Subject: Mercury analysers for our rental fleet

Hello,

We rent instruments to water laboratories and repair them ourselves. We need a benchtop mercury analyser with its own autosampler, about 150 a year. It should be a middle-priced instrument: price matters, but each repair visit costs us too.

A technician loads the samples and leaves. We want room for at least 24 tubes of 17 x 100 mm and 24 cups of 50 mL (29 mm across, up to 100 mm tall). The sampler should be in the next vessel within 10 seconds, wherever that vessel stands. Sample is drawn at 5 to 10 mL/min. We need to see 1 ng/L of mercury, and a strong sample must not spoil the next one. The technician wants to see the liquid where sample and reagent react.

The bench place is 700 mm wide with the machine closed, 750 mm deep including plugs and hoses, and 800 mm high under a shelf. The 4 L rinse bottle (153 x 325 mm) and the 1 L reagent bottle (90 x 212 mm) must fit in that space too. Two people carry the machine, so 40 kg is the limit.

Each site has 230 V, 50 Hz with 200 W to spare, argon at 2.4 bar on 1/8 inch tube, and a computer with a nine-pin serial port. Samples and reagents are acidic, and they do get spilled. No spill or leak may reach the mains, no single fault may start a fire, and no mercury may be blown into the room. The machine must pass IEC 61010-1.

Whatever wears out within weeks should change by hand, without tools. Other wearing parts should change on the bench with ordinary keys.

We expect a maker with sheet metal, machining, moulding, printing, plastics fabrication, painting and board assembly in reach, and the usual outside suppliers for castings, extrusions, plating, springs, optics and gas parts.

Regards,
Fleet manager

# The design

**What the brief sets**

The hard limits are 700 mm of bench width, acid beside mains voltage, and 1 ng/L. The loads are small. Two full bottles weigh about 5.4 kg; 55 N is allowed for them. The sampler lifts a sipper and its tube, under 50 g. At 150 a year, tooling has little to pay for it, so the shapes should come from sheet, plate and bar.

**1. Collect the mercury, then read its fluorescence**

Stannous chloride frees the mercury, argon strips it from the liquid, and two gold traps gather it. Heating a trap releases it as a short peak. Reading the vapour directly by absorption needs fewer parts, but looks for a tiny loss in a bright beam. Fluorescence at 253.7 nm is read at right angles to the lamp, against near darkness. One 50 mm aluminium cube holds both lenses and the 12.5 mm quartz cell, so the two beams are square by machining.

**2. Sampler and tower side by side, bottles on the roof**

The sampler is 422 mm wide and the tower 200 mm, on one plinth. Electronics under the sampler would save width, but put the mains below the spills. The large bottle beside the machine would make 633 + 153 = 786 mm, over the limit. It stands on the sampler's 160.5 mm deep roof instead, 366 mm above the bench.

**3. Vessels in three lanes**

Each lane, 84 mm from the next, has a rack of nine tubes and a holder of ten cups: 27 tubes and 30 cups. Three cone-nosed pins under each rack or holder let it seat only one way round. The vessels' centres need 212 x 248 mm; the sampler covers 240 x 256 mm.

**4. An arm that travels along a slot**

An arm sliding in and out of the wall needs its 256 mm stroke plus about 70 mm of guide behind the wall. That makes the sampler about 650 mm deep and draws wet parts inside. So the arm has a fixed length and travels sideways, and the head runs along it. The housing is then 480 mm deep.

- **X:** two 10 mm rods, 70 mm apart, carry four ball bushes. About 4 N of head at 351 mm and 5 N of arm at 210 mm lift the rear rod with (4 x 351 + 5 x 210) / 70 = 35 N. The front rod takes about 55 N. Arm and head hang to the right of its bushes, so the nearer one takes about 80 N; each is rated at 372 N.
- **X drive:** 2 kg reaching 150 mm/s in 0.1 s needs 3 N; with 7 N allowed for drag, 10 N. One turn of the 20-tooth pulley is 40 mm, so that is 0.064 N m. The drive gives 26 N rated and 47 N peak (0.30 N m) from a 0.42 N m motor.
- **Y:** two 8 mm rods, with dry PTFE-lined bushes. The rods alone would sag about 0.45 mm under the head, so a folded aluminium spine stiffens them. The head needs about 6 N; the drive is rated at 20 N from a 0.26 N m motor.
- **Z:** 110 mm of stroke on a screw of 8 mm lead. It needs about 3 N and is rated at 10 N. The raised tip passes 15 mm over the tubes; at its lowest it stays 4 mm above the floor on which the vessels stand.

The rinse cup overflows at 183 mm above the bench, higher than the liquid in a full tube, and the sipper dips deeper there than in any sample.

**5. One pump for four liquids**

Syringes would need a drive and valves for each liquid. A peristaltic pump moves sample, reagent, rinse and drain with one motor, and no liquid touches its mechanism. Eight steel rollers run between acetal plates. Each tube has its own clamp, pressed by a spring of 7 N/mm. Squeezed 2 mm, it gives 14 N at the clamp's tail, and the 2:1 lever makes 28 N on the tube.

Allowing a drag of one fifth, four tubes need 4 x 28 x 0.2 x 0.022 = 0.49 N m. The drive is rated at 0.6 N m.

**6. A steel wall between wet and live**

Liquid lines enter the tower in front of its bulkhead; the mains stays behind it. The sampler holds only 24 V. Drained trays lie under the separator and under the rinse cup's fittings. The separator is clear acrylic, and a relief valve limits its gas to 0.3 bar.

**7. Heat that can't run away**

Each trap heater takes 65 W, and they fire one at a time. Each has a fuse and a thermocouple. A separate 120 °C cut-out with manual reset sits on a black plate behind the coils and breaks the supply to both. A bright reflector shields the painted panel in front.

**8. Cables**

One harness joins tower and sampler. Flat cables roll between clamps along X and Y, so they bend in one plane. The sample tube arches on the moving slider, so the glass bears no pull.

**Making, at 150 a year**

- **Housing:** 1.5 mm steel, laser cut, folded and powder coated. Nested sheets are screwed at one side and have 1 mm or more of room at the other for paint and bend scatter.
- **Drive frame and arm spine:** folded 5052 sheet, anodised.
- **Carriages, end blocks and optical houses:** milled 6061, with bores that keep rods and beams in line.
- **Pump plates and clamps:** milled acetal.
- **Racks:** sawn polypropylene tube with milled ends, welded. Cup holders are laser-cut sheets that locate by tabs. Neither needs a mould.
- **Door:** acrylic bent hot. **Vent cap:** printed ASA, for its many slots.
- **Bought:** motors, belts, rods, bearings, valves, traps, heaters, lamp, lenses, cell, photomultiplier, supplies, fans and fittings.

**Assembly**

1. Fit nuts, feet and drains to the plinth; add the upright and then the deck.
2. Build the pump and screw it to the upright's wall, with its motor behind.
3. Build the X drive with arm and head on its frame and lower it in; close the sampler.
4. Fit the 24 V supply, the bulkhead, the loaded shelf and the tower's back.
5. Add shell, side panel, tray, trap panel, separator and door.
6. Set down holders, racks and bottles.

**Service**

Pump clamps unlatch by hand. Both traps come forward on one panel held by four screws. With the vessels off, the deck lifts after four screws; its two rinse tubes are then undone.

**Check against the brief**

The model below doesn't yet have the changes named from here on; notch, bottles, deck edge and stop button hold up its release.

- **Vessels:** met, 27 tubes and 30 cups.
- **Next vessel in 10 s:** met for a direct move. Up 1.8 s, across 2.1 s and down 1.8 s make 5.7 s, plus short ramps. Missed for the farthest vessels with a rinse between: four strokes and two moves of 1.4 s already take just over 10 s. Z must run at 80 mm/s instead of 60: 4 x 110 / 80 + 2 x 1.4 = 8.3 s. Six ramps of 0.1 s leave 10 - 8.3 - 0.6 = 1.1 s in the rinse; whether that is enough is to be tested, as is the motor at that speed.
- **Flow:** about 0.15 mL a turn is estimated, so 33 to 67 rpm of the 100 available; to be tested.
- **1 ng/L and carry-over:** to be tested.
- **View of the reaction:** met in the separator; the mixing tee before it is opaque. The smoked door dims the view, and opens.
- **Width:** met, 633 mm closed. The open door needs about 205 mm more at the right.
- **Depth:** met, about 550 mm over the exhaust cartridge, leaving 200 mm for plugs and hoses.
- **Height:** met, 702 mm with bottles.
- **Mass:** 31 kg estimated; to be weighed.
- **Power:** drives at their fuse's rating 76 W, one heater 65 W, the rest about 24 W. At an assumed 88% efficiency that is about 188 W, while the heaters take turns; to be measured.
- **Argon and serial port:** met.
- **Spills, single faults and IEC 61010-1:** provided for as above, except for the changes that hold up release; to be tested, above all with a spill from the bottles, which can run down to the open notch where the harness enters the tower. A split seal round the harness must close the notch.
- **Mercury in the exhaust:** a sorbent cartridge takes it out; to be tested. The relief valve vents ahead of the separator, where the argon is still clean. The drain draws about 0.3 mL a turn, more than the 0.15 + 0.02 = 0.17 mL of sample and reagent, so no gas is pushed back to the vent; with the drain blocked, that is to be tested.
- **Pump tubes by hand:** to be tested. Clamps, tubes and adapters need no tool, but the rotor may have to be turned by its screwdriver slot. A knob must replace the slot.
- **Other wearing parts on the bench:** missed for the X, Y and roller bushes, which are bonded or pressed in, so carriages and pump rotor are changed whole. Screws must hold the X bushes instead; would spare Y carriages and pump rotors do for the rest? Traps, lamp and belts need only ordinary keys. The exhaust cartridge is at the back and needs a reach behind.
- **Price:** not costed.

**Weak spots**

- The arm's tip dips as it nears mid-travel: about 0.8 mm if the end blocks hold the rods rigidly, just over 3 mm if they don't. The 4 mm under the sipper includes the vessel's own bottom, so it covers the first but perhaps not the second; to be measured.
- With all four clamp screws fully tightened (49 N a tube) the pump needs about 0.86 N m, above its rating and just under its 0.9 N m peak.
- The bottles stand free on the roof, with no rail. They need one, well under 800 - 702 = 98 mm high, so that they still lift out below the shelf, and thin: the large bottle leaves only 160.5 - 153 = 7.5 mm of the roof's depth. They are above the pump, so their tubes must be lifted out before a clamp is opened. A check valve in each line, opened only by the pump's suction, must keep the acid in.
- The deck has no rim, so a spill can run onto the bench. It needs a raised edge, low enough to lift the racks over, and along the wall too, or the spill runs down there toward the drives.
- There are no encoders or brakes. A stalled axis must find home again, and the sipper may sink when the power fails.
- There is no stop button; the mains switch is at the back. One at the front must cut the drives' 24 V if the arm catches a hand.

design.py (build123d, millimetres) builds the pieces and their assembly, and ends with product, the parts list, where each made piece names the folder of its shop programs. Its other words: bodies: what moves as one, the first standing still; joins: how the copies of a body hold; joints: a tree, each at 0 in the pose drawn; stops: copies that meet at the end of a range; couples: gears, screws, belts and cables; followers: pushed along until they touch; springs: their two ends; cables: drawn only; order: each copy with the way it comes from, and how far; show: about six seconds of the product at work; carries: the load of its use; yearly: how many are made in a year; spec: the ratings, loads, sizes and flows of such a product; drives: what moves each axis; tools: tool points with their payload; unit: two parts of one bought reducer or screw. Part 1 of 6:

FILE: design.py
"""Benchtop mercury analyser: three-axis autosampler, peristaltic pump and fluorescence tower on one plinth."""

import functools
import math

from build123d import *


RIGHT, LEFT = Vector(1, 0, 0), Vector(-1, 0, 0)
BACK, FRONT = Vector(0, 1, 0), Vector(0, -1, 0)
UP, DOWN = Vector(0, 0, 1), Vector(0, 0, -1)
CUT = Mode.SUBTRACT

# Standard sizes
PITCH = {2: 0.4, 2.5: 0.45, 3: 0.5, 4: 0.7, 5: 0.8, 6: 1}
CLEAR = {2.5: 2.9, 3: 3.4, 4: 4.5, 5: 5.5}
CLINCH = {2.5: (4.2, 6.3, 1.5), 3: (4.2, 6.3, 1.5), 4: (5.4, 7.9, 2), 6: (8.7, 11, 4)}  # hole, body, height
STANDOFF_D, STANDOFF_L = 4.2, 10
SHOULDER_D, SHOULDER_HEAD = 7, 11  # M4 stepped screws: the shoulder bears on the sheet round its clinch nut
PORT_D, PORT_PITCH, PORT_CORE, PORT_DEPTH, PORT_WAY = 6.35, 0.907, 5.5, 7, 1.6  # 1/4-28 flat-bottom port
UNION_D, UNION_HOLE = 8, 8.2  # M8 x 1 panel fittings
TUBE_D, DRAIN_D = 1.6, 3.2  # fluoropolymer tubes, bores 1 and 2.4
GROMMET_BORE = {5: 3, 12: 8, 16: 12, 20: 15, 25: 19}  # by hole
JACK_D, JACK_PITCH, JACK_SPAN = 2.84, 0.635, 25  # 4-40 jack screws of a nine-pin D socket
SENSOR_D, SENSOR_PITCH, SENSOR_L = 5, 0.5, 30  # M5 x 0.5 optical switch
NEMA11 = dict(side=28, pitch=23, screw=2.5, deep=2.5, pilot=22, corner=2.5)
NEMA17 = dict(side=42.3, pitch=31, screw=3, deep=4.5, pilot=22, corner=4.5)
NEMA23 = dict(side=56.4, pitch=47.14, screw=5.1, deep=5, pilot=38.1, corner=4)
PULLEY_TEETH, BELT_PITCH, BELT_W = 20, 2, 6
BELT_IN, BELT_OUT = 6.1, 7  # radii of the belt's two faces on a pulley
PULLEY_MID = 11.5  # from the hub's end to the middle of the teeth
SCREW_LEAD = 8
PIN_PRESS, PLASTIC_PRESS = 0.03, 0.08  # how much smaller than its pin or ring a seat is in aluminium and in acetal

# Sampler housing
SHEET = 1.5
BEND = 2 * SHEET  # outside radius
NEST = 1  # a folded sheet that nests in another is screwed to one side, and has this room at the other for paint and the scatter of the bends
FOOT_H = 30
FLOOR = FOOT_H + SHEET
PLINTH_X, PLINTH_Y, PLINTH_LOW = (8, 626), (4, 520), 5
FEET_X, FEET_Y, MIDDLE_FEET = (45, 596), (95, 470), ((441, 95), (408, 467), (408, 338))  # the middle ones stand where sampler and tower meet
SAMPLER_W, DECK_TOP, WALL_Y, SAMPLER_BACK, ROOF = 422, 66, 322, 480, 366
UPRIGHT_X = (SHEET, SAMPLER_W - BEND)  # the header is screwed to the left wall and the back, lies on the right wall's edge, and is free to the right and in front
STRIP_Y, HEADER_Y, HEADER_LOW = WALL_Y - SHEET, WALL_Y - SHEET - NEST, 240
SLOT_X, SLOT_Z = (120, 403), (282, 311)
BAND_X, BAND_Z, BAND_T = (5, 417), (315, 362), 0.3
LIP, SEAM, CORNER_GAP = 28, 0.3, 0.2
DECK_LIP, DECK_FOOT, DECK_SLIDE, DECK_SHOULDER, HEADER_LIP = 14, 18, 7, 2, 20
DECK_POST_L = DECK_TOP - SHEET - FLOOR
HARNESS_Y, HARNESS_Z, HARNESS_HOLE, HARNESS_NOTCH = 400, 85, 20, 32
LIQUID_Y, LIQUID_Z, LIQUID_HOLE = 51, 50, 12  # the liquids enter the tower in front of its bulkhead, clear of the mains
RINSE_WAY_X, WET_WAY_X, WALL_WAY_Z = 270, 340, 44.5  # where the tubes pass the wall, under the deck
DRIVE_FAN_AT, DRIVE_FAN_T = (214, 188), 15  # behind the stepper drivers
WALL_SCREW_AT = (205, 200)  # the painted head in the wall; it holds a tab of the drive's frame
SMALL_BOTTLE, LARGE_BOTTLE = (98, 400, ROOF), (293, 400, ROOF)

# Racks and cup holders
LANES = (202, 286, 370)
RACK_Y, RACK_SIDE, RACK_WALL, RACK_BODY_H, RACK_CAP, RACK_CAP_H, RACK_BEVEL = 50, 80, 3, 85, 83, 23, 1
RACK_FLOOR_H, RACK_RIM_H = 26, 3  # a tube stands 14 above the cap, for the fingers
TUBE_HOLE, TUBE_PITCH = 17.5, 22  # for 17 x 100 tubes
HOLDER_Y, HOLDER_W, HOLDER_L, HOLDER_H, HOLDER_T = 215, 80, 192, 87, 3
CUP_HOLE, CUP_COLUMNS, CUP_ROWS = 30, (-21, 21), [-79 + 35 * k for k in range(5)]  # for 50 mL cups
HOLDER_TABS, HOLDER_TAB, WELD_PLAY = (-60.5, 50.5), 12, 0.3
HOLDER_SIDE_Y, CUP_SEAT = (3 - HOLDER_L / 2, HOLDER_L / 2 - 21), 14  # the cups stand as high as the tubes, 4 under the probe's lowest point; a conical one sinks into its seat
RACK_PINS, HOLDER_PINS = ((-11, -31), (11, -31), (0, 31)), ((-31, -26.5), (31, -26.5), (0, 80))  # each seats one way round only
PIN_D, PIN_L, PIN_NOSE, PIN_HOLE = 6, 12, (2, 4), 6.6  # the nose finds its hole from 2.3 aside
PIN_SEAT = 6.5  # the sheet's hole for a 6 mm self-clinching pilot pin, whose ring is wider than its shank
RINSE_AT, RINSE_H, WEIR_DEPTH = (286, 104, DECK_TOP), 122, 5  # the rinse stands at 183, above the 181 of a full tube
RINSE_BORE, RINSE_WELL, RINSE_SCREW_X = 10, 13, (-16, 29)

# X drive
FRAME_T, FRAME_TOP, FRAME_BACK, BAFFLE_TOP = 2.5, 235, 474, 320
FRAME_RIGHT, LEDGE_Y, LEDGE_LEGS = 412, (378, 442), (44, 30)  # the frame is screwed to the left wall and the front; its right end lies on a ledge
X_ROD_D, X_ROD_Y, X_ROD_Z, X_BLOCKS, X_BLOCK_T = 10, (375, 445), 255, (74, 400), 12
X_MID_Y = sum(X_ROD_Y) / 2
X_BELT_Y, X_BELT_Z, X_MOTOR_X, X_IDLER_X = 350, 251, 40, 400
X_BUSH_D, X_BUSH_SEAT, X_BUSH_L, X_BUMPER_D, X_BUMPER_T = 19, 19.03, 29, 22, 4
X_SENSOR = (-24, 9)  # in an end block, from its middle and its foot
X_RANGE = (-156, 84)
MOTION_BOARD, MOTION_AT, FRAME_WAY_X = (150, 90), (250, 415), 40
FLEX_WAY_X, FLEX_HOLE, FLEX_CLAMP_X, FLEX_CLAMP_T, FLEX_CLAMP_SPAN = 158, 25, 205, 3, 25  # the flat cable rolls on the frame, between the rods
X_FLEX_T, Y_FLEX_T = 0.3, 0.15

# Arm, about the middle of its belt
ARM_X, ARM_Z = 298, 297
ARM_LEFT, ARM_TOP, ARM_LOW, ARM_FRONT, SPINE_T = -21, 12, -28, 6, 2
ARM_BLOCK_X, ARM_BLOCK_TOP, END_PLATE_RIGHT, END_PLATE_T, END_BACK = (-19, 17), 8, 25, 4, 30
CARRIAGE_X, CARRIAGE_Y, CARRIAGE_H = (-58, 8), (X_BELT_Y + BELT_OUT, 459), 30
TUNNEL_TOP, FLEX_ROOF_X, FLEX_SLOT_X = ARM_LOW - 8, -40, -52  # the flat cable's clamp under the carriage and its way up
ROOT_Y, ROOT_END, ROOT_FOOT_T, MOTOR_WALL_T = (342, 366), 436, 6, 4
DOWEL_D, DOWEL_L, DOWEL_X, DOWEL_Y = 3, 10, -2.5, (363, 430)  # they square the arm to the X axis
Y_ROD_D, Y_ROD_X, Y_ROD_Z, Y_ROD_FRONT = 8, (-11, 11), -5, 18
Y_BELT_Z, Y_MOTOR_Y, Y_IDLER_Y, Y_BUSH_D, Y_BUSH_L, Y_BUMPER_T = 3, 395, 20, 10, 10, 2
Y_SENSOR, Y_SENSOR_PROUD, FLEX_Z, IDLER_PIN = (12.5, 3.8), 0.5, -13.5, 5
TROUGH_CLIP_Y, SADDLE_CLIP_Y, CLIP_LIFT = 185, 12, 1  # the two ends of the Y cable's rolling loop
FLEX_WAY_W, FLEX_RISER_Y, FLEX_RISER_DEPTH = 10, 20, 0.5  # the cable is 8 wide; it rises to the head between carriage and column
BRIDGE_T, BRIDGE_W, BRIDGE_FRONT, BRIDGE_CLIPS_Y, BRIDGE_ROOM = 1, 12, WALL_Y - 11, (298, 381), 1.5  # the bridge carries it through the slot, 2 above the strip
Y_CARRIAGE_HALF, Y_CARRIAGE_Y, Y_CARRIAGE_LOW = 17.5, (8, 60), -12  # y from the probe
Y_CARRIAGE_TOP = Y_BELT_Z + BELT_IN
X_CLAMP_X, X_CLAMP_SPAN, Y_CLAMP_SPAN, Y_CLAMP_T = -25, 14, 12, 2.4
Y_CLAMP_TEETH, TOOTH_W, TOOTH_DEPTH, TOOTH_CUTTER, TOOTH_PAD_H, BELT_BACK = 12, 1.2, 1.6, 12, 0.8, 0.6  # GT2: six teeth of each end, 0.75 high on a back of 0.63
TOOTH_PAD_L = Y_CLAMP_TEETH * BELT_PITCH + BELT_PITCH - TOOTH_W
Y_CLAMP_Y = Y_CARRIAGE_Y[1] - TOOTH_PAD_L / 2

# Probe head, about the probe
PROBE_OFFSET, PROBE_Y, PROBE_D, PROBE_TIP, PROBE_L = 33, 140, 3, 196, 160
Y_RANGE = (END_BACK + Y_BUMPER_T - Y_CARRIAGE_Y[0] - PROBE_Y, ROOT_Y[0] - Y_BUMPER_T - Y_CARRIAGE_Y[1] - PROBE_Y)
COLUMN_LEFT, COLUMN_WALL, COLUMN_RIGHT, COLUMN_Y = Y_CARRIAGE_HALF - PROBE_OFFSET, 2.5, 7, (-8, 33)
COLUMN_LOW, COLUMN_TOP, COLUMN_END_T, SLIDER_H = 212, 342, 4, 12
SLIDER_TOP = COLUMN_TOP - COLUMN_END_T
Z_HOME = 10  # from here up to the stop, where the tip passes 15 over the tubes
Z_RANGE = (COLUMN_LOW + COLUMN_END_T + SLIDER_H - SLIDER_TOP + Z_HOME, Z_HOME)
SLIDER_LEFT, MAGNET_AT, MAGNET_D, MAGNET_T = COLUMN_LEFT + COLUMN_WALL + 0.5, (9.5, -8), 4, 2
Z_SCREW, Z_ROD, Z_ROD_D, Z_SCREW_D, Z_NUT_D, Z_MOTOR_L = (-7, 19), (-7, 3), 5, 5, 8, 28
Z_NUT_STEP, Z_NUT_FLANGE_T, Z_NUT_SPAN, Z_SENSOR_T, Z_SENSOR_SPAN = 4, 2, 14, 3.5, 11
GUIDE_D, GUIDE_H, GUIDE_SEAT, GUIDE_STEM, GUIDE_BORE = 8, 5, 6, (5.96, 3.8), 3.3
Z_ROD_L, Z_ROD_TAP, PROBE_CLAMP_Z = 125, 6, -8
TUBE_ARCH, TUBE_ARM, TUBE_GRIP = 12, (7, 3.5), (3, 8)  # the slider holds the probe's tube in an arch of this radius, on an arm, in a sleeve
HEAD_BOARD, HEAD_BOARD_AT, HEAD_BOARD_HOLES = (40, 16), (12.5, 317.5), ((-15.5, 0), (17, -4.5))

# Pump, about its axis on the wall, z forward
PUMP_X, PUMP_Z, PUMP_W, PUMP_H, PUMP_CORNER = 81, 163, 76, 80, 7
PUMP_BACK_T, PUMP_GAP, PUMP_FRONT_T = 22, 48, 16
PUMP_OPEN = PUMP_BACK_T + PUMP_GAP
PUMP_FACE = PUMP_OPEN + PUMP_FRONT_T
TIE_X, TIE_Y, TIE_D, TIE_SEAT = 30, 32, 8, 2
MOUNT_T, MOUNT_BORE, MOUNT_SPIGOT, MOUNT_SPIGOT_L = 20, 22, 30, 3
PUMP_SHAFT_D, PUMP_SHAFT_L, SHAFT_FLAT = 8, 21, 0.5
HUB_D, HUB_L, DISC_L, TONGUE = 19, 7.5, 7, (5, 3)  # Oldham coupling
COUPLING_Z = PUMP_SHAFT_L - MOUNT_T - SHEET
ROTOR_D, ROTOR_CORE, ROTOR_FLANGES, ROTOR_FLANGE_T, JOURNAL_Z = 44, 24, (24, 65), 3, 16
ROTOR_ENDS, ROTOR_REAR, ROTOR_FRONT = (COUPLING_Z + DISC_L, PUMP_FACE - 0.5), (15, 17.6), (8, 10.4)  # journals with their shoulders
ROTOR_SET_Z, ROTOR_SLOT = ROTOR_ENDS[0] + HUB_L / 2, 1.6
ROLLER_BORE, ROLLER_BUSH_L, TIE_THREAD, EDGE = 5.5, 10, 9.5, 0.4
ROLLERS, ROLLER_D, ROLLER_PIN, ROLLER_L = 8, 8, 3.98, 37.6  # the pins are 4 f7, the shaft size of their wrapped bushes
ROLLER_R = (ROTOR_D - ROLLER_D) / 2
CHANNEL_PITCH, CLAMP_T, CLAMP_HORN, ROD_SPACER_T = 10.5, 10.3, (20.5, -16.5), 3  # the track between the horns spans two rollers
CHANNELS = [PUMP_BACK_T + ROD_SPACER_T + (k + 0.5) * CHANNEL_PITCH for k in range(4)]
TAIL_Y, TAIL_CREST, TAIL_END, FORK_END = (-44.5, -40), 34, 37, 24.9  # a bolt snaps over the crest, 0.4 past centre
EYE_D, EYE_NECK, EYE_REACH, SWING_STOP, SWING_STOP_D = 13, 6, 11.5, (34.5, -23.6), 3
SLEEVE_FLANGE, SLEEVE_FLANGE_T, SLEEVE_D, SLEEVE_L, SLEEVE_BORE = 9.5, 1, 4.6, 7, 3.2
SPRING_WIRE, SPRING_D, SPRING_COILS, SPRING_FREE, SPRING_FITTED = 0.9, 6.8, 4, 11.5, 9.5  # 7 N/mm: 14 N at the tail and 28 N on the tube, set by the screw
HOSE_BORES = (1.85, 0.51, 1.85, 1.3)  # rinse, reductant, drain and sample: about 0.3, 0.02, 0.3 and 0.15 mL a turn
HOSE_WALL, HOSE_PINCH, HOSE_LEAN = 0.85, 1.4, 25  # the spring presses the two walls about 18% past shut
HOSE_DS = [round(way + 2 * HOSE_WALL, 2) for way in HOSE_BORES]
TRACK_R = ROTOR_D / 2 + HOSE_PINCH
COMB_R, COMB_ALONG, COMB_W, COMB_T, COMB_SEAT = TRACK_R - 4, 22, 11, 6, 3
HOSE_END, BARBS, ADAPTER_SIDE, ADAPTER_REACH = COMB_ALONG + COMB_T / 2 + 4, (2.2, 0.8, 2.2, 1.6), 5, 8
PUMP_WAYS, PUMP_WAY_D, PUMP_WAY_BUSH = ((-14, 33), (14, 33)), 6, 9
UNION_X, UNION_Y, UNION_STEM, UNION_STEM_D = 14, -22, 13, 6.5

# Tower, about its middle in x
TOWER_X, TOWER_HALF, TOWER_Y, TOWER_TOP, SHELL_LIP_LOW = 526, 100, (40, 520), 470, 438
INNER_HALF, BULKHEAD_Y, PANEL_LIP = TOWER_HALF - SHEET, 62, 22
SHELL_X, SHELL_SHOULDER = (-TOWER_HALF, TOWER_HALF + NEST), 3  # its right lip floats on two shoulder screws
POST_BACK = BULKHEAD_Y + PANEL_LIP  # the door's post ends here, and the side panel begins
SHELF_TOP, SHELF_HALF, SHELF_LIP = 268, 92, 22
DOOR_T, DOOR_Y, DOOR_Z = 3, (4, 39), (33, 449)
HINGE_AT, HINGE_Z, HINGE_LEAF = (TOWER_HALF + 2.3, 39.5), (110, 380), 1.1
CATCH_AT = (-86, 297)
CAP_LOW, CAP_BROW, CAP_EAR = 450, 462, (4, 12)
CAP_SLOTS, CAP_PITCH, CAP_SLOT_W, CAP_SLOT_LOW, CAP_SLOT_BACK = 27, 6.9, 3.2, 457, 25
CAP_LEG_Z = (452, 467)
TRAP_X, TRAP_ROWS, TRAP_D, TRAP_BACK, TRAP_RETURN, TRAP_RETURN_HOLE = 56, (399, 367, 335), 6, 15, (65, 14), 5
TRAP_PANEL_Y, TRAP_PANEL_HALF, TRAP_PANEL_Z = BULKHEAD_Y - SHEET, 78, (312, 434)
TRAP_WINDOW_HALF, TRAP_WINDOW_Z, ELBOW_SLIDE = 70, (324, 421), 6
HEATER_D, HEATER_BORE, HEATER_HALF, SUPPORT_Z = 9, TRAP_D + 0.4, 20, (18, 26)  # the quartz slides through its heater
PURGE_X, PURGE_REACH = 34, 14
PORTS = {"Red port": [(-49, 288)], "Black port": [(-17, 288)], "Blue port": [(29, 288), (59, 288)], "Yellow port": [(-77, 231)]}
LAMP_AT, TEE_AT = (-41, 238), (-78, 203)
TRAY_BACK, TRAY_SIZE, TRAY_H, TRAY_WALL = BULKHEAD_Y - 2, (182, 49), 10, 3
TRAY_FLOOR, GUTTER, SPOUT_D, SPOUT_L, SPOUT_BORE, TRAY_PORT_Z = 4, (160, 8, 1.5), 8, 6, 4, 14
DRAIN_SIDE, DRAIN_H, DRAIN_PORT_DEPTH, DRAIN_WAY, DRAIN_HEAD, DRAIN_GLAND = 30, 20, 14, 2.4, (6.5, 2), (10.4, 2)  # the gland squeezes its O-ring 20%
SEPARATOR_AT, SEPARATOR_W, SEPARATOR_H, SEPARATOR_NOTCH = (-70, 69), 95, 124, (25, 104)
SEPARATOR_T, SEPARATOR_COVER_T, CHANNEL_DEPTH, SEPARATOR_PORT_Z = 15, 5, 10, 8.5
ZIGZAG, ZIGZAG_W = ((37, 18), (37, 42), (74, 57), (39, 74), (72, 93), (44, 108)), 11
SEPARATOR_HOLES = ((83, 16), (83, 114))
DRYER_X, DRYER_D, DRYER_OFF, DRYER_CLIPS, CLIP_LUG, CLIP_MOUTH = 76, 17, 16, (100, 176), 18, 14.5
TRAP_BOX_HALF, TRAP_BOX_Y, TRAP_BOX_Z, TRAP_FAN_Z = 72, 105, (311, 440), 333
HOOD_HALF, HOOD_Y, HOOD_Z, CUT_OUT_Z, CUT_OUT_SPAN, CUT_OUT_WINDOW = 28, 88, 357, 385, 24, 21
SENSING_T, SENSING_Z, SENSING_GAP, SENSING_SPAN = 2.5, (360, 414), 12, 44
REFLECTOR_T, REFLECTOR_HALF, REFLECTOR_Z = 1, 44, (346, 418)
VALVE_X, VALVE_Z, VALVE_WALL_Y, BRACKET_WAY_Z, BRACKET_HOLE = (-68, -34, 0, 34, 68), 305, 190, 282, 16
MANIFOLD_AT, MANIFOLD_HALF, MANIFOLD_PORTS, MANIFOLD_H, GALLERY = (10, 255, SHELF_TOP), 20, (-7, 5), 22, (2.4, 26)
RELIEF_AT, RELIEF_SPAN, RELIEF_PORT = (10, 231, SHELF_TOP), 34, (8, 20)
VENT_TEE_AT = (80, 352, SHELF_TOP)
OPTICS_AT, CUBE, BEAM_Z, LENS_D, LENS_SEAT, CELL_SIDE = (20, 390, SHELF_TOP), 50, 30, 20, 8.5, 12.5
LENS_CLEAR, LENS_RING_L, LID_T, MASK_T, SHIELD_T, STEM_SLEEVE = 16, 3.6, 4, 0.5, 1, 6
LENS_R, LENS_T, LENS_DEPTH, LENS_CUSHION_DEPTH = 19.3, 7.2, 6.63, 4.7  # depths under the block's face; the cushion is squeezed 20%
BEAM_STOP, BEAM_STOP_DEPTH = (12, 3.5), 15  # an upright slit between lens and cell: the beam is 7 wide at the mirror, and returns inside the cell's 10
LAMP_HOUSE, LAMP_Y, DETECTOR_HOUSE, DETECTOR_X = (44, 24, 62), -37, (44, 50, 82), -47
CONTROL_BOARD, CONTROL_AT, PREAMP_BOARD, PREAMP_AT, BOARD_T = (140, 100), (0, 140), (50, 40), (-44, 465), 1.6
SUPPLY_Y, SUPPLY_LIFT, INLET_AT, SERIAL_AT, FAN_AT = 380, 15, (45, 120), (-50, 120), (-25, 400)
SUPPLY_SCREW_IN = 4  # a screw that goes deeper into the supply's base can touch live parts
EARTH_AT, SHELF_EARTH, BONDING_X, TAG_T, TAG_FAN = (78, 460, 62), (-40, 500), (25, -55), 0.8, (50, 0, -50)
GAS_PORTS, SORBENT_X, SORBENT_CLIPS = ((-60, 310), (70, 305), (-35, 310)), 70, (360, 420)  # argon in, exhaust and purge out
SHELF_WAYS = ((-68, 232), (68, 232), (12, 438))

# Sockets on the boards: middle and turn
MOTION_FLEX_Y = X_MID_Y - MOTION_AT[1]
MOTION_SOCKETS = {"supply": (-52, -37, 0), "link": (-30, -38, 0), "x motor": (24, -38, 0), "pump motor": (48, -38, 0), "flat cable": (67, MOTION_FLEX_Y, 90), "x home": (67, 22, 90),
                  "fan": (-15, 36, 0)}
CONTROL_SOCKETS = {
    "supply": (49, 41, 0), "drives": (33, 41, 0), "link": (16, 42, 0), "serial": (-17, 42, 0), "preamp": (-32, 42, 0), "flow sensor": (-46, 42, 0),
    **{name: (63, 31 - 9 * k, 90) for k, name in enumerate(("case fan", "valve 1", "valve 2", "valve 3", "valve 4", "valve 5", "trap fan", "pilot lamp"))},
    "cover switch": (-63, 31, 90), "lamp": (-63, 21, 90), "high voltage": (-63, 10, 90), "heater 1": (-62, -6, 90), "heater 2": (-62, -24, 90),
    "cut-out": (-49, -41, 0), "thermocouple 1": (-36, -42, 0), "thermocouple 2": (-18, -42, 0)}
PREAMP_SOCKETS = {"anode": (-9, -14, 0), "output": (6, -14, 0)}
HEAD_SOCKETS = {"flat cable": (FLEX_RISER_Y - HEAD_BOARD_AT[0], 2.5, 180), "z motor": (9.2, -4, 180), "z home": (-6, 3, 0)}


# ---------------------------------------------------------------- places

def at(point, way=UP):
    """A place on a face, its z pointing out of the face."""
    return Plane(origin=point, x_dir=(0, 1, 0) if abs(way.X) > 0.5 else (1, 0, 0), z_dir=way).location


def grid(xs, ys, zs, way=UP):
    xs, ys, zs = (v if isinstance(v, (tuple, list)) else (v,) for v in (xs, ys, zs))
    return [at((x, y, z), way) for x in xs for y in ys for z in zs]


def both(size, middle=0):
    return (middle - size, middle + size)


def within(frame, places):
    return [frame * place for place in places]


def sunk(places, depth):
    return [place * Pos(0, 0, -depth) for place in places]


def behind(places, depth):
    """The same places on the far side of a wall."""
    return [place * Pos(0, 0, -depth) * Rot(180, 0, 0) for place in places]


def square(pitch):
    return grid(both(pitch / 2), both(pitch / 2), 0)


def board_holes(size):
    return grid(both(size[0] / 2 - 5) + (0,) * (size[0] > 100), both(size[1] / 2 - 5), 0)


ARM = Pos(ARM_X, 0, ARM_Z)
HEAD = Pos(ARM_X + PROBE_OFFSET, PROBE_Y, 0)
SLIDER = HEAD * Pos(0, 0, SLIDER_TOP - Z_HOME)
SADDLE = ARM * Pos(0, PROBE_Y, 0)
PUMP = at((PUMP_X, WALL_Y, PUMP_Z), FRONT)
TOWER = Pos(TOWER_X, 0, 0)
OPTICS = Pos(OPTICS_AT)
SEPARATOR = at((SEPARATOR_AT[0], BULKHEAD_Y, SEPARATOR_AT[1]), FRONT)
MOTION = Pos(*MOTION_AT, FRAME_TOP - STANDOFF_L) * Rot(0, 180, 0)
CONTROL = Pos(*CONTROL_AT, SHELF_TOP - STANDOFF_L) * Rot(0, 180, 0)
PREAMP = Pos(*PREAMP_AT, SHELF_TOP - SHEET + STANDOFF_L)

# Sampler: where screws bear
FEET = grid(FEET_X, FEET_Y, FOOT_H, DOWN) + [at((x, y, FOOT_H), DOWN) for x, y in MIDDLE_FEET]
DECK_SCREWS = grid((LANES[0] + CUP_COLUMNS[0], LANES[2] + CUP_COLUMNS[1]), (RINSE_AT[1], HOLDER_Y + CUP_ROWS[-1]), DECK_TOP)  # behind the racks and in the holders' drain holes
DECK_POSTS = sunk(DECK_SCREWS, DECK_TOP - FLOOR)
DECK_STUDS = grid(LIP - 1, (130, 270), FLOOR)  # the deck's left lip slides under their heads
UPRIGHT_SCREWS = grid((20, SAMPLER_W - 20), (365, 435), FLOOR + SHEET)
HEADER_SCREWS = grid(0, (340, 460), 300, LEFT) + grid((14, SAMPLER_W - 14), SAMPLER_BACK, ROOF - 13, BACK)  # none on the right, where the tower stands
FRAME_SCREWS = grid(UPRIGHT_X[0], (370, 430), 215, LEFT)
LEDGE_SCREWS, LEDGE_TOP_SCREWS = grid(UPRIGHT_X[1], both(22, X_MID_Y), 213, RIGHT), grid(384, both(22, X_MID_Y), FRAME_TOP)
WALL_SCREW = at((WALL_SCREW_AT[0], WALL_Y, WALL_SCREW_AT[1]), FRONT)
STRIP_SCREWS = grid(both(117, sum(SLOT_X) / 2), STRIP_Y, 262, FRONT)
BACK_SCREWS = grid((14, SAMPLER_W - 14), SAMPLER_BACK, (70, 330), BACK)
LIQUID_PORTS = grid((50, 75, 100, 125), SAMPLER_BACK, 75, BACK)
DRIVE_FAN = at((DRIVE_FAN_AT[0], SAMPLER_BACK - SHEET, DRIVE_FAN_AT[1]), FRONT)
DRIVE_FAN_SCREWS = behind(within(DRIVE_FAN, square(50)), SHEET)
LOCATING_PINS = [at((lane + x, middle + y, DECK_TOP - SHEET)) for lane in LANES for middle, pins in ((RACK_Y, RACK_PINS), (HOLDER_Y, HOLDER_PINS)) for x, y in pins]
RINSE_SCREWS = grid(RINSE_SCREW_X, 0, 5)
RINSE_PORTS = grid((0, RINSE_WELL), 0, 0, DOWN)
WALL_WAYS = grid((RINSE_WAY_X, WET_WAY_X), WALL_Y + SHEET, WALL_WAY_Z, BACK)
HOLDER_SIDES = [Pos(x + side * (HOLDER_W - HOLDER_T) / 2, HOLDER_Y, DECK_TOP) for x in LANES for side in (-1, 1)]

# Drives: where screws bear
X_BLOCK_AT = grid(X_BLOCKS, X_MID_Y, FRAME_TOP)
X_BLOCK_TAPS = grid(0, both(40), 0, DOWN)
X_BLOCK_SETS = grid(0, both(X_ROD_Y[1] - X_MID_Y), X_ROD_Z - FRAME_TOP + X_ROD_D / 2 + 6)
X_BLOCK_SCREWS = [block * tap * Pos(0, 0, FRAME_T) for block in X_BLOCK_AT for tap in X_BLOCK_TAPS]
X_MOTOR = at((X_MOTOR_X, X_BELT_Y, FRAME_TOP - FRAME_T))
X_MOTOR_SCREWS = sunk(within(X_MOTOR, square(NEMA17["pitch"])), -FRAME_T)
X_PULLEY = at((X_MOTOR_X, X_BELT_Y, X_BELT_Z - PULLEY_MID))
X_IDLER = at((X_IDLER_X, X_BELT_Y, X_BELT_Z))
FRAME_WAYS = [at((FLEX_WAY_X, X_MID_Y, FRAME_TOP)), at((FRAME_WAY_X, X_MID_Y + X_SENSOR[0], FRAME_TOP))]  # for the flat cable and the home switch's lead
FRAME_CLAMP, ROOF_CLAMP = at((FLEX_CLAMP_X, X_MID_Y, FRAME_TOP)), at((FLEX_ROOF_X, X_MID_Y, TUNNEL_TOP), DOWN)
FLEX_CLAMP_SCREWS = grid(0, both(FLEX_CLAMP_SPAN / 2), FLEX_CLAMP_T)
X_CLAMP = at((X_CLAMP_X, X_BELT_Y + BELT_IN, X_BELT_Z - ARM_Z), FRONT)
X_CLAMP_SCREWS = within(X_CLAMP, grid(0, both(X_CLAMP_SPAN / 2), FRAME_T))
ROOT_SCREWS = grid((-8, 3), (409, 425), ARM_LOW + ROOT_FOOT_T)
DOWELS = grid(DOWEL_X, DOWEL_Y, ARM_LOW)
Y_ROD_SETS = grid(Y_ROD_X, ROOT_Y[0] + 7, Y_ROD_Z - Y_ROD_D / 2 - 6, DOWN)
END_SCREWS = grid(ARM_LEFT, (16, 25), -17, LEFT)
SPINE_SCREWS = grid(ARM_LEFT, 359, (-19, 2), LEFT) + grid(ARM_LEFT, 347, 2, LEFT)
Y_MOTOR = at((ARM_BLOCK_X[0], Y_MOTOR_Y, Y_BELT_Z), RIGHT)
Y_MOTOR_SCREWS = sunk(within(Y_MOTOR, square(NEMA17["pitch"])), -MOTOR_WALL_T)
Y_PULLEY = at((-PULLEY_MID, Y_MOTOR_Y, Y_BELT_Z), RIGHT)
Y_IDLER = at((0, Y_IDLER_Y, Y_BELT_Z), RIGHT)
Y_CLAMP = at((0, Y_CLAMP_Y, Y_CARRIAGE_TOP))
Y_CLAMP_HOLES = grid(both(Y_CLAMP_SPAN / 2), both(Y_CLAMP_TEETH * BELT_PITCH / 4), Y_CLAMP_T)
Y_CLAMP_SCREWS = within(Y_CLAMP, Y_CLAMP_HOLES)
TOOTH_GROOVES = within(Y_CLAMP, grid(0, [BELT_PITCH * (k - (Y_CLAMP_TEETH - 1) / 2) for k in range(Y_CLAMP_TEETH)], TOOTH_CUTTER / 2 - TOOTH_DEPTH, BACK))
BRIDGE_SCREWS = grid(both(BRIDGE_W / 4), ROOT_Y[0] - BRIDGE_T, ARM_LOW + 6, FRONT)
JUNCTION = at((-38, 424, ARM_LOW))
COLUMN_SCREWS = grid(COLUMN_LEFT + COLUMN_WALL, both(8.5, FLEX_RISER_Y), ARM_Z + 4.5, RIGHT)
Z_MOTOR = at((*Z_SCREW, COLUMN_TOP), DOWN) * Rot(0, 0, -90)
Z_MOTOR_SCREWS = sunk(within(Z_MOTOR, square(NEMA11["pitch"])), -COLUMN_END_T)
Z_NUT = Pos(*Z_SCREW, -Z_NUT_STEP)
Z_NUT_SCREWS = grid(0, both(Z_NUT_SPAN / 2), Z_NUT_FLANGE_T)
Z_MAGNET = at((SLIDER_LEFT, *MAGNET_AT), LEFT)
Z_SENSOR = at((COLUMN_LEFT, MAGNET_AT[0], SLIDER_TOP + MAGNET_AT[1]), LEFT)
Z_SENSOR_SCREWS = grid(both(Z_SENSOR_SPAN / 2), 0, Z_SENSOR_T)
GUIDE_SET = at((GUIDE_STEM[0] / 2 + 4, 0, COLUMN_LOW + COLUMN_END_T / 2), RIGHT)
PROBE_CLAMP = at((0, -PROBE_D / 2 - 8, SLIDER_TOP - Z_HOME + PROBE_CLAMP_Z), FRONT)
Z_ROD_SCREW = at((*Z_ROD, COLUMN_LOW), DOWN)
TUBE_SLEEVE = at((0, -2 * TUBE_ARCH, -TUBE_ARM[1] / 2))
HEAD_JUNCTION = at((COLUMN_LEFT, *HEAD_BOARD_AT), LEFT)
HEAD_BOARD_SCREWS = [at((x, y, BOARD_T)) for x, y in HEAD_BOARD_HOLES]

# Pump: where screws bear
TIES = grid(both(TIE_X), both(TIE_Y), 0)
CLAMP_PIVOT, BOLT_PIVOT = TIES[0], TIES[2]
ROD_SPACERS = [pivot * Pos(0, 0, z) for z in (PUMP_BACK_T, PUMP_OPEN - ROD_SPACER_T) for pivot in (CLAMP_PIVOT, BOLT_PIVOT)]
TIE_BACK_SCREWS = behind(sunk(TIES, -8), 0)
TIE_FRONT_SCREWS = sunk(TIES, -(PUMP_OPEN + 10))
PUMP_MOTOR = Pos(0, 0, -SHEET - MOUNT_T) * Rot(0, 0, 90)
PUMP_MOTOR_SCREWS = behind(square(NEMA23["pitch"]), SHEET + MOUNT_T + NEMA23["deep"])
COMB_MID = PUMP_BACK_T + PUMP_GAP / 2
COMB_SEATS = [Rot(0, 0, -side * HOSE_LEAN) * Pos(side * COMB_R, COMB_ALONG) for side in (-1, 1)]
COMBS = [COMB_SEATS[0] * Pos(0, 0, COMB_MID) * Rot(0, 0, 180), COMB_SEATS[1] * Pos(0, 0, COMB_MID)]
ROLLER_AT = [Rot(0, 0, (k + 0.5) * 360 / ROLLERS) * Pos(ROLLER_R, 0, COMB_MID) for k in range(ROLLERS)]
ROLLER_BUSHES = [roller * end for roller in ROLLER_AT for end in (at((0, 0, ROLLER_L / 2), DOWN), at((0, 0, -ROLLER_L / 2)))]
SLEEVES = grid(TIE_X, TAIL_Y[0], CHANNELS, FRONT)
CLAMP_SPRINGS = sunk(SLEEVES, -SLEEVE_FLANGE_T)
TENSION_SCREWS = sunk(CLAMP_SPRINGS, -SPRING_FITTED)
HUBS = [Pos(0, 0, ROTOR_ENDS[0]) * Rot(0, 180, 0), Pos(0, 0, COUPLING_Z) * Rot(0, 0, 90)]  # on the rotor and on the motor
HUB_SET = at((PUMP_SHAFT_D / 2 - SHAFT_FLAT + 5, 0, -HUB_L / 2), RIGHT)
UNION = at((UNION_X, UNION_Y, PUMP_FACE))

# Tower: where screws bear
BULKHEAD_FEET = grid(both(45), BULKHEAD_Y + 13, FOOT_H, DOWN)
BACK_FEET = grid(both(45), TOWER_Y[1] - 13, FOOT_H, DOWN)
COVER_Y = (BULKHEAD_Y + 13, TOWER_Y[1] - 13)
SHELL_SCREWS, SHELL_STUDS = grid(-TOWER_HALF, COVER_Y, (90, 452), LEFT), grid(INNER_HALF, COVER_Y, 452, RIGHT)
POST_SCREWS = grid(TOWER_HALF, COVER_Y[0], (60, 420), RIGHT)
SIDE_SCREWS = grid(TOWER_HALF, (POST_BACK + 13, COVER_Y[1]), (60, 420), RIGHT)
SHELF_FRONT_SCREWS = grid(both(70), BULKHEAD_Y, SHELF_TOP - 13, FRONT)
SHELF_BACK_SCREWS = grid(both(70), TOWER_Y[1], SHELF_TOP - 13, BACK)
SUPPLY_SCREWS = grid(both(25), both(75, SUPPLY_Y), FOOT_H, DOWN)
CAP_SCREWS = grid(both(89), BULKHEAD_Y + SHEET, sum(CAP_LEG_Z) / 2, BACK)
TRAP_KNOBS = grid(both(TRAP_X), TRAP_PANEL_Y, TRAP_ROWS, FRONT)
TRAP_ELBOWS = [place * Pos(0, 0, -SHEET) * Rot(0, 0, 180 * (place.position.X > 0)) for place in TRAP_KNOBS]
TRAP_RETURNS = grid(both(TRAP_RETURN[0]), TRAP_PANEL_Y, [z + TRAP_RETURN[1] for z in TRAP_ROWS], FRONT)
TRAPS = grid(0, BULKHEAD_Y + TRAP_BACK, TRAP_ROWS, RIGHT)
SUPPORT_SCREWS = grid(both(sum(SUPPORT_Z) / 2), TRAP_PANEL_Y, TRAP_ROWS[:2], FRONT)
TRAP_PANEL_SCREWS = grid(both(40), TRAP_PANEL_Y, (TRAP_PANEL_Z[0] + 6, TRAP_PANEL_Z[1] - 6), FRONT)
SENSING_SCREWS = grid(both(SENSING_SPAN / 2), TRAP_BOX_Y, CUT_OUT_Z, BACK)
CUT_OUT = at((0, TRAP_BOX_Y - 2 * SHEET - SENSING_GAP, CUT_OUT_Z), BACK)
CUT_OUT_WAY = at((0, TRAP_BOX_Y, CUT_OUT_Z), BACK)
CUT_OUT_SCREWS = within(CUT_OUT, grid(both(CUT_OUT_SPAN / 2), 0, 0.7))
TRAYS = [Pos(TOWER_X, TRAY_BACK - TRAY_SIZE[1] / 2, FLOOR), Pos(*RINSE_AT[:2], FLOOR)]  # in the wet bay, and under the rinse cup's fittings
DRAINS, TRAY_PORTS = sunk(TRAYS, SHEET), grid([tray.position.X for tray in TRAYS], PLINTH_Y[1], TRAY_PORT_Z, BACK)
DRAIN_TAPS, DRAIN_OUTLET = [at((k, k, 0)) for k in both(10)], at((0, DRAIN_SIDE / 2, -DRAIN_PORT_DEPTH), BACK)
DRAIN_SCREWS = [tray * tap for tray in TRAYS for tap in DRAIN_TAPS]
TRAP_BOX_SCREWS = grid(both(TRAP_BOX_HALF + 11), BULKHEAD_Y, (TRAP_BOX_Z[0] + 10, TRAP_BOX_Z[1] - 10), FRONT)
TRAP_FAN = at((0, TRAP_BOX_Y, TRAP_FAN_Z), BACK)
TRAP_FAN_SCREWS = sunk(within(TRAP_FAN, square(32)), -10)
STUD_UNION_SIDE = Rot(0, 0, 225) * at((11, 0, 7), RIGHT)
SUPPORT_TAP = at((REFLECTOR_T - TRAP_BACK, 0, sum(SUPPORT_Z) / 2), LEFT)
PORT_AT = {name: [at((x, BULKHEAD_Y, z), FRONT) for x, z in spots] for name, spots in PORTS.items()}
PILOT_LAMP = at((LAMP_AT[0], BULKHEAD_Y, LAMP_AT[1]), FRONT)
BULKHEAD_UNIONS = [place for places in PORT_AT.values() for place in places] + [PILOT_LAMP]
TEE = at((TEE_AT[0], BULKHEAD_Y, TEE_AT[1]), FRONT)
CATCH = at((CATCH_AT[0], BULKHEAD_Y, CATCH_AT[1]), FRONT)
SEPARATOR_SCREWS = [at((u, v, SEPARATOR_T + SEPARATOR_COVER_T)) for u, v in SEPARATOR_HOLES]
SEPARATOR_PORTS = grid((37, 60), 0, SEPARATOR_PORT_Z, FRONT) + [at((14.5, SEPARATOR_NOTCH[1], SEPARATOR_PORT_Z), BACK), at((45, SEPARATOR_H, SEPARATOR_PORT_Z), BACK)]
DRYER_CLIP_AT = grid(DRYER_X - CLIP_LUG, BULKHEAD_Y, DRYER_CLIPS, FRONT)
SORBENT_CLIP_AT = grid(SORBENT_X - CLIP_LUG, TOWER_Y[1], SORBENT_CLIPS, BACK)
GAS_PORT_AT = [at((x, TOWER_Y[1], z), BACK) for x, z in GAS_PORTS]
INLET = at((INLET_AT[0], TOWER_Y[1], INLET_AT[1]), BACK)
INLET_SCREWS = within(INLET, grid(both(20), 0, 3))
SERIAL = at((SERIAL_AT[0], TOWER_Y[1], SERIAL_AT[1]), BACK)
JACK_SCREWS = within(SERIAL, grid(both(JACK_SPAN / 2), 0, 0))
CASE_FAN = at((FAN_AT[0], TOWER_Y[1] - SHEET, FAN_AT[1]), FRONT)
CASE_FAN_SCREWS = behind(within(CASE_FAN, square(71.5)), SHEET)
EARTHS = {  # a stud in each sheet round the mains, its seat left bare; the first takes the inlet's earth and nothing else
    "Tower back": at((EARTH_AT[0], TOWER_Y[1], EARTH_AT[2]), FRONT), "Plinth": at((EARTH_AT[0], SUPPLY_Y + 60, FOOT_H)) * Rot(0, 0, -90),
    "Bulkhead": at((EARTH_AT[0], BULKHEAD_Y, EARTH_AT[2]), BACK),
    "Tower shell": at((-TOWER_HALF, *EARTH_AT[1:]), RIGHT) * Rot(0, 0, 180), "Tower side": at((TOWER_HALF, *EARTH_AT[1:]), LEFT) * Rot(0, 0, 180),
    "Shelf": at((*SHELF_EARTH, SHELF_TOP), DOWN)}
BONDING_STUDS = grid(BONDING_X, TOWER_Y[1], EARTH_AT[2], FRONT)  # three tags each, one wire to a tag
EARTH_TAGS = sunk(EARTHS.values(), -SHEET) + [stud * Pos(0, 0, SHEET + k * TAG_T) * Rot(0, 0, turn) for stud in BONDING_STUDS for k, turn in enumerate(TAG_FAN)]
EARTH_NUTS = sunk(EARTHS.values(), -SHEET - TAG_T) + sunk(BONDING_STUDS, -SHEET - len(TAG_FAN) * TAG_T)
VALVES = grid(VALVE_X, VALVE_WALL_Y, VALVE_Z, FRONT)
VALVE_SCREWS = [screw for valve in VALVES for screw in behind(within(valve, grid(both(8), 0, 0)), SHEET)]
BRACKET_WAYS = grid([x for x, _ in SHELF_WAYS[:2]], VALVE_WALL_Y + SHEET, BRACKET_WAY_Z, BACK)
BRACKET_SCREWS = grid(both(51), VALVE_WALL_Y + 15, SHELF_TOP + SHEET)
MANIFOLD_SCREWS = grid(both(MANIFOLD_HALF - 5), 9, MANIFOLD_H)
MANIFOLD_OUTLETS = grid(MANIFOLD_PORTS, 0, MANIFOLD_H) + [at((MANIFOLD_HALF, 0, 10), RIGHT)]  # carrier, purge and firing gas
MANIFOLD_INLET = at((-MANIFOLD_HALF, 0, 10), LEFT)
RELIEF_SCREWS = within(Pos(RELIEF_AT), grid(both(RELIEF_SPAN / 2), 0, 2))
VENT_TEE = Pos(VENT_TEE_AT) * Rot(0, 0, 180)
MODULES = {"Lamp inverter": ((-46, 310), (56, 36, 22)), "High voltage module": ((52, 470), (50, 38, 22)), "Flow sensor": ((52, 305), (32, 20, 16))}  # place and size
MODULE_SCREWS = [at((x + side * (size[0] / 2 + 5), y, SHELF_TOP + 2)) for (x, y), size in MODULES.values() for side in (-1, 1)]
SHIELD_SCREWS = grid(both(38, PREAMP_AT[0]), PREAMP_AT[1], SHELF_TOP + SHIELD_T)
SWITCH, SWITCH_SPAN = at((80, 400, SHELF_TOP)), 9.5
SWITCH_SCREWS = within(SWITCH, grid(0, both(SWITCH_SPAN / 2), 6.4))
CUBE_TAPS = [at((-17, 17, 0), DOWN), at((17, -17, 0), DOWN)]
LID_SCREWS = [at((-19, -19, CUBE + LID_T)), at((19, 19, CUBE + LID_T))]
LAMP_HOUSE_SCREWS = grid(both(16), -CUBE / 2 - LAMP_HOUSE[1], BEAM_Z, FRONT)
DETECTOR_HOUSE_SCREWS = [at((-CUBE / 2 - DETECTOR_HOUSE[0], y, z), LEFT) for y, z in ((-20, 14), (20, 42))]
DETECTOR_SCREWS = [at((DETECTOR_X + 16 * k, 19 * k, DETECTOR_HOUSE[2] + 3)) for k in (-1, 1)]
LAMP_CLAMP = at((0, LAMP_Y - 4.75 - 10, 54), FRONT)
WINDOWS = [at((0, -CUBE / 2, BEAM_Z), FRONT), at((-CUBE / 2, 0, BEAM_Z), LEFT)]
HINGES = [Pos(*HINGE_AT, z) for z in HINGE_Z]
HINGE_SCREWS = [at((TOWER_HALF + HINGE_LEAF, HINGE_AT[1] + 11.3, z + dz), RIGHT) for z in HINGE_Z for dz in both(12)]
DOOR_SCREWS = [at((TOWER_HALF + HINGE_LEAF, HINGE_AT[1] - 11.3, z + dz), RIGHT) for z in HINGE_Z for dz in both(12)]

SHELF_M3 = sunk(MODULE_SCREWS + RELIEF_SCREWS, 2) + sunk(SHIELD_SCREWS, SHIELD_T) + [VENT_TEE]
SHELF_M4 = sunk(BRACKET_SCREWS, SHEET) + sunk(within(Pos(MANIFOLD_AT), MANIFOLD_SCREWS), MANIFOLD_H)

COVER_NUTS = behind(SHELL_SCREWS + POST_SCREWS + SIDE_SCREWS, 2 * SHEET) + behind(SHELL_STUDS, SHEET)

# Self-clinching nuts: the sheet that holds them, their thread and their places
CLINCHED = {
    "Foot nut": ("Plinth", 6, behind(FEET, SHEET)),
    "Plinth nut": ("Plinth", 4, behind(UPRIGHT_SCREWS, 2 * SHEET) + behind(DECK_POSTS + DECK_STUDS, SHEET)),
    "Deck nut": ("Deck", 4, behind(within(Pos(RINSE_AT), RINSE_SCREWS), 5 + SHEET)),
    "Upright nut": ("Upright", 4, behind(HEADER_SCREWS + BACK_SCREWS, 2 * SHEET)),
    "Strip nut": ("Upright", 3, behind(STRIP_SCREWS, 2 * SHEET)),
    "Frame nut": ("X frame", 4, behind(FRAME_SCREWS + [WALL_SCREW], SHEET + FRAME_T)),
    "Ledge nut": ("Frame ledge", 4, behind(LEDGE_SCREWS, SHEET + FRAME_T) + behind(LEDGE_TOP_SCREWS, 2 * FRAME_T)),
    "Cable clamp nut": ("X frame", 3, behind(within(FRAME_CLAMP, FLEX_CLAMP_SCREWS), FLEX_CLAMP_T + FRAME_T)),
    "Bulkhead nut": ("Bulkhead", 4, [nut for nut in COVER_NUTS if nut.position.Y < SUPPLY_Y] + behind(BULKHEAD_FEET, 2 * SHEET) + behind(within(SEPARATOR, SEPARATOR_SCREWS), SEPARATOR_T + SEPARATOR_COVER_T + SHEET) + behind([CATCH], SHEET)),
    "Wet bay nut": ("Bulkhead", 3, behind(DRYER_CLIP_AT + [TEE], SHEET) + behind(TRAP_PANEL_SCREWS, 2 * SHEET)),
    "Trap box nut": ("Trap box", 3, behind(TRAP_BOX_SCREWS, 2 * SHEET) + behind(TRAP_FAN_SCREWS, 10 + SHEET)),
    "Sensing plate nut": ("Sensing plate", 3, behind(CUT_OUT_SCREWS, 0.7 + SENSING_T) + behind(SENSING_SCREWS, 2 * SHEET + SENSING_GAP + SENSING_T)),
    "Back nut": ("Tower back", 4, [nut for nut in COVER_NUTS if nut.position.Y > SUPPLY_Y] + behind(BACK_FEET, 2 * SHEET)),
    "Socket nut": ("Tower back", 3, behind(INLET_SCREWS, 3 + SHEET) + behind(SORBENT_CLIP_AT, SHEET)),
    "Shelf nut": ("Shelf", 4, behind(SHELF_FRONT_SCREWS + SHELF_BACK_SCREWS, 2 * SHEET) + behind(SHELF_M4, SHEET)),
    "Module nut": ("Shelf", 3, behind(SHELF_M3, SHEET)),
    "Switch nut": ("Shelf", 2.5, behind(SWITCH_SCREWS, 6.4 + SHEET)),
    "Hinge nut": ("Hinge post", 3, behind(HINGE_SCREWS, HINGE_LEAF + SHEET)),
}
MOTION_POSTS = sunk(within(MOTION, board_holes(MOTION_BOARD)), STANDOFF_L)
SHELF_POSTS = sunk(within(CONTROL, board_holes(CONTROL_BOARD)) + within(PREAMP, board_holes(PREAMP_BOARD)), STANDOFF_L)


# ---------------------------------------------------------------- features

def block(x, y, z, mode=Mode.ADD, r=0, along=Axis.Z):
    """A box between limits, its edges along one axis rounded by r."""
    x, y, z = (sorted(v) for v in (x, y, z))
    solid = Solid.make_box(x[1] - x[0], y[1] - y[0], z[1] - z[0], Plane((x[0], y[0], z[0])))
    add(solid.fillet(r, solid.edges().filter_by(along)) if r else solid, mode=mode)


def post(d, low, high, place=Location(), mode=Mode.ADD):
    with Locations(place * Pos(0, 0, (low + high) / 2)):
        Cylinder(d / 2, high - low, mode=mode)


def bore(places, d, depth):
    with Locations(*places):
        Cylinder(d / 2, depth, align=(Align.CENTER, Align.CENTER, Align.MAX), mode=CUT)


def lead_in(places, d, size=EDGE):
    with Locations(*places):
        Cone(d / 2, d / 2 + size, size, align=(Align.CENTER, Align.CENTER, Align.MAX), mode=CUT)


def seat(places, d, depth, through=False):
    """A reamed or bored fit with a lead-in at each mouth."""
    bore(places, d, depth)
    lead_in(places + behind(places, depth) * through, d)


def tapped(places, d, depth):
    """A blind thread with its tap drill three pitches deeper."""
    bore(places, d, depth)
    bore(places, d - PITCH[d], depth + 3 * PITCH[d])


def fluid_ports(places, reach, way=PORT_WAY):
    bore(places, PORT_D, PORT_DEPTH - 1.5)
    bore(places, PORT_CORE, PORT_DEPTH)
    bore(places, way, reach)


def slots(places, length, width, depth, angle=0):
    with BuildSketch(*[Plane(place) for place in places]) as outline:
        SlotOverall(length, width, rotation=angle)
    extrude(outline.sketch, amount=depth, dir=-Plane(places[0]).z_dir, mode=CUT)


def turned(points, mode=Mode.ADD):
    """A profile of (radius, z) revolved about z."""
    with BuildSketch(Plane.XZ) as profile:
        Polygon(*points, align=None)
    revolve(profile.sketch, Axis.Z, mode=mode)


def hexagon(flats, low, high, mode=Mode.ADD):
    with BuildSketch(Plane.XY.offset(low)) as outline:
        RegularPolygon(flats / 2, 6, major_radius=False)
    extrude(outline.sketch, amount=high - low, mode=mode)


def flange(start, end, parent, leg, length, t=SHEET):
    """A square bend of inside radius t and its leg; start and end lie on the outside corner, and the parent sheet ends 2 t from it."""
    start, end = Vector(start), Vector(end)
    with BuildSketch(Plane(start, x_dir=parent, z_dir=parent.cross(leg))) as section:
        with Locations((2 * t, 2 * t)):
            Circle(2 * t)
            Circle(t, mode=CUT)
        Rectangle(2 * t, 2 * t, align=Align.MIN, mode=Mode.INTERSECT)
        with Locations((0, 2 * t)):
            Rectangle(t, length - 2 * t, align=Align.MIN)
    extrude(section.sketch, amount=(end - start).length, dir=end - start)


def pan(x, y, z, face, legs, t=SHEET, closed=False):
    """One face of a box as a sheet, with legs of given lengths bent from its edges; closed: the legs meet at the corners."""
    axis = lambda way: max(range(3), key=lambda k: abs(tuple(way)[k]))
    sign = lambda way: 1 if sum(way) > 0 else -1
    limit = lambda way: (x, y, z)[axis(way)][sign(way) > 0]
    flat = [list(x), list(y), list(z)]
    flat[axis(face)] = [limit(face), limit(face) - sign(face) * t]
    for side, _ in legs:
        flat[axis(side)][sign(side) > 0] -= sign(side) * 2 * t
    block(*flat)
    for side, length in legs:
        run = 3 - axis(face) - axis(side)
        ends = [[{axis(face): limit(face), axis(side): limit(side), run: end}[k] for k in range(3)] for end in flat[run]]
        flange(*ends, -side, -face, length, t)
        for other, _ in legs if closed else ():
            if axis(other) == run:
                ear = {axis(face): (limit(face) - sign(face) * (2 * t + 1), limit(face) - sign(face) * length),
                       axis(side): (limit(side), limit(side) - sign(side) * t),
                       run: (limit(other) - sign(other) * 2 * t, limit(other) - sign(other) * (0 if axis(side) > run else t + CORNER_GAP))}
                block(ear[0], ear[1], ear[2])


def nut_holes(sheet, t=SHEET):
    for host, d, places in CLINCHED.values():
        if host == sheet:
            bore(places, CLINCH[d][0], t)


def earth_hole(sheet, frame=Location()):
    bore(behind([frame * EARTHS[sheet]], 0), 4, SHEET)


def grille(place, radius):
    for x in range(-8 * (radius // 8), radius, 8):
        slots([place * Pos(x, 0)], round(2 * math.sqrt(radius ** 2 - x ** 2)), 5, SHEET, 90)


def comb_seats(places):
    for place in places:
        slots([place], COMB_W + COMB_T - 0.8, COMB_T + 0.2, COMB_SEAT)


# ---------------------------------------------------------------- sampler housing

def make_plinth():
    drop = FLOOR - PLINTH_LOW
    with BuildPart() as plinth:
        pan(PLINTH_X, PLINTH_Y, (PLINTH_LOW, FLOOR), UP, [(side, drop) for side in (LEFT, RIGHT, FRONT, BACK)], closed=True)
        nut_holes("Plinth")
        bore(within(TOWER, SUPPLY_SCREWS + BULKHEAD_FEET + BACK_FEET), CLEAR[4], SHEET)
        bore(TRAYS, SPOUT_D + 0.6, SHEET)
        bore(DRAIN_SCREWS, CLEAR[3], SHEET)
        bore(TRAY_PORTS, UNION_HOLE, SHEET)
        earth_hole("Plinth", TOWER)
    return plinth.part
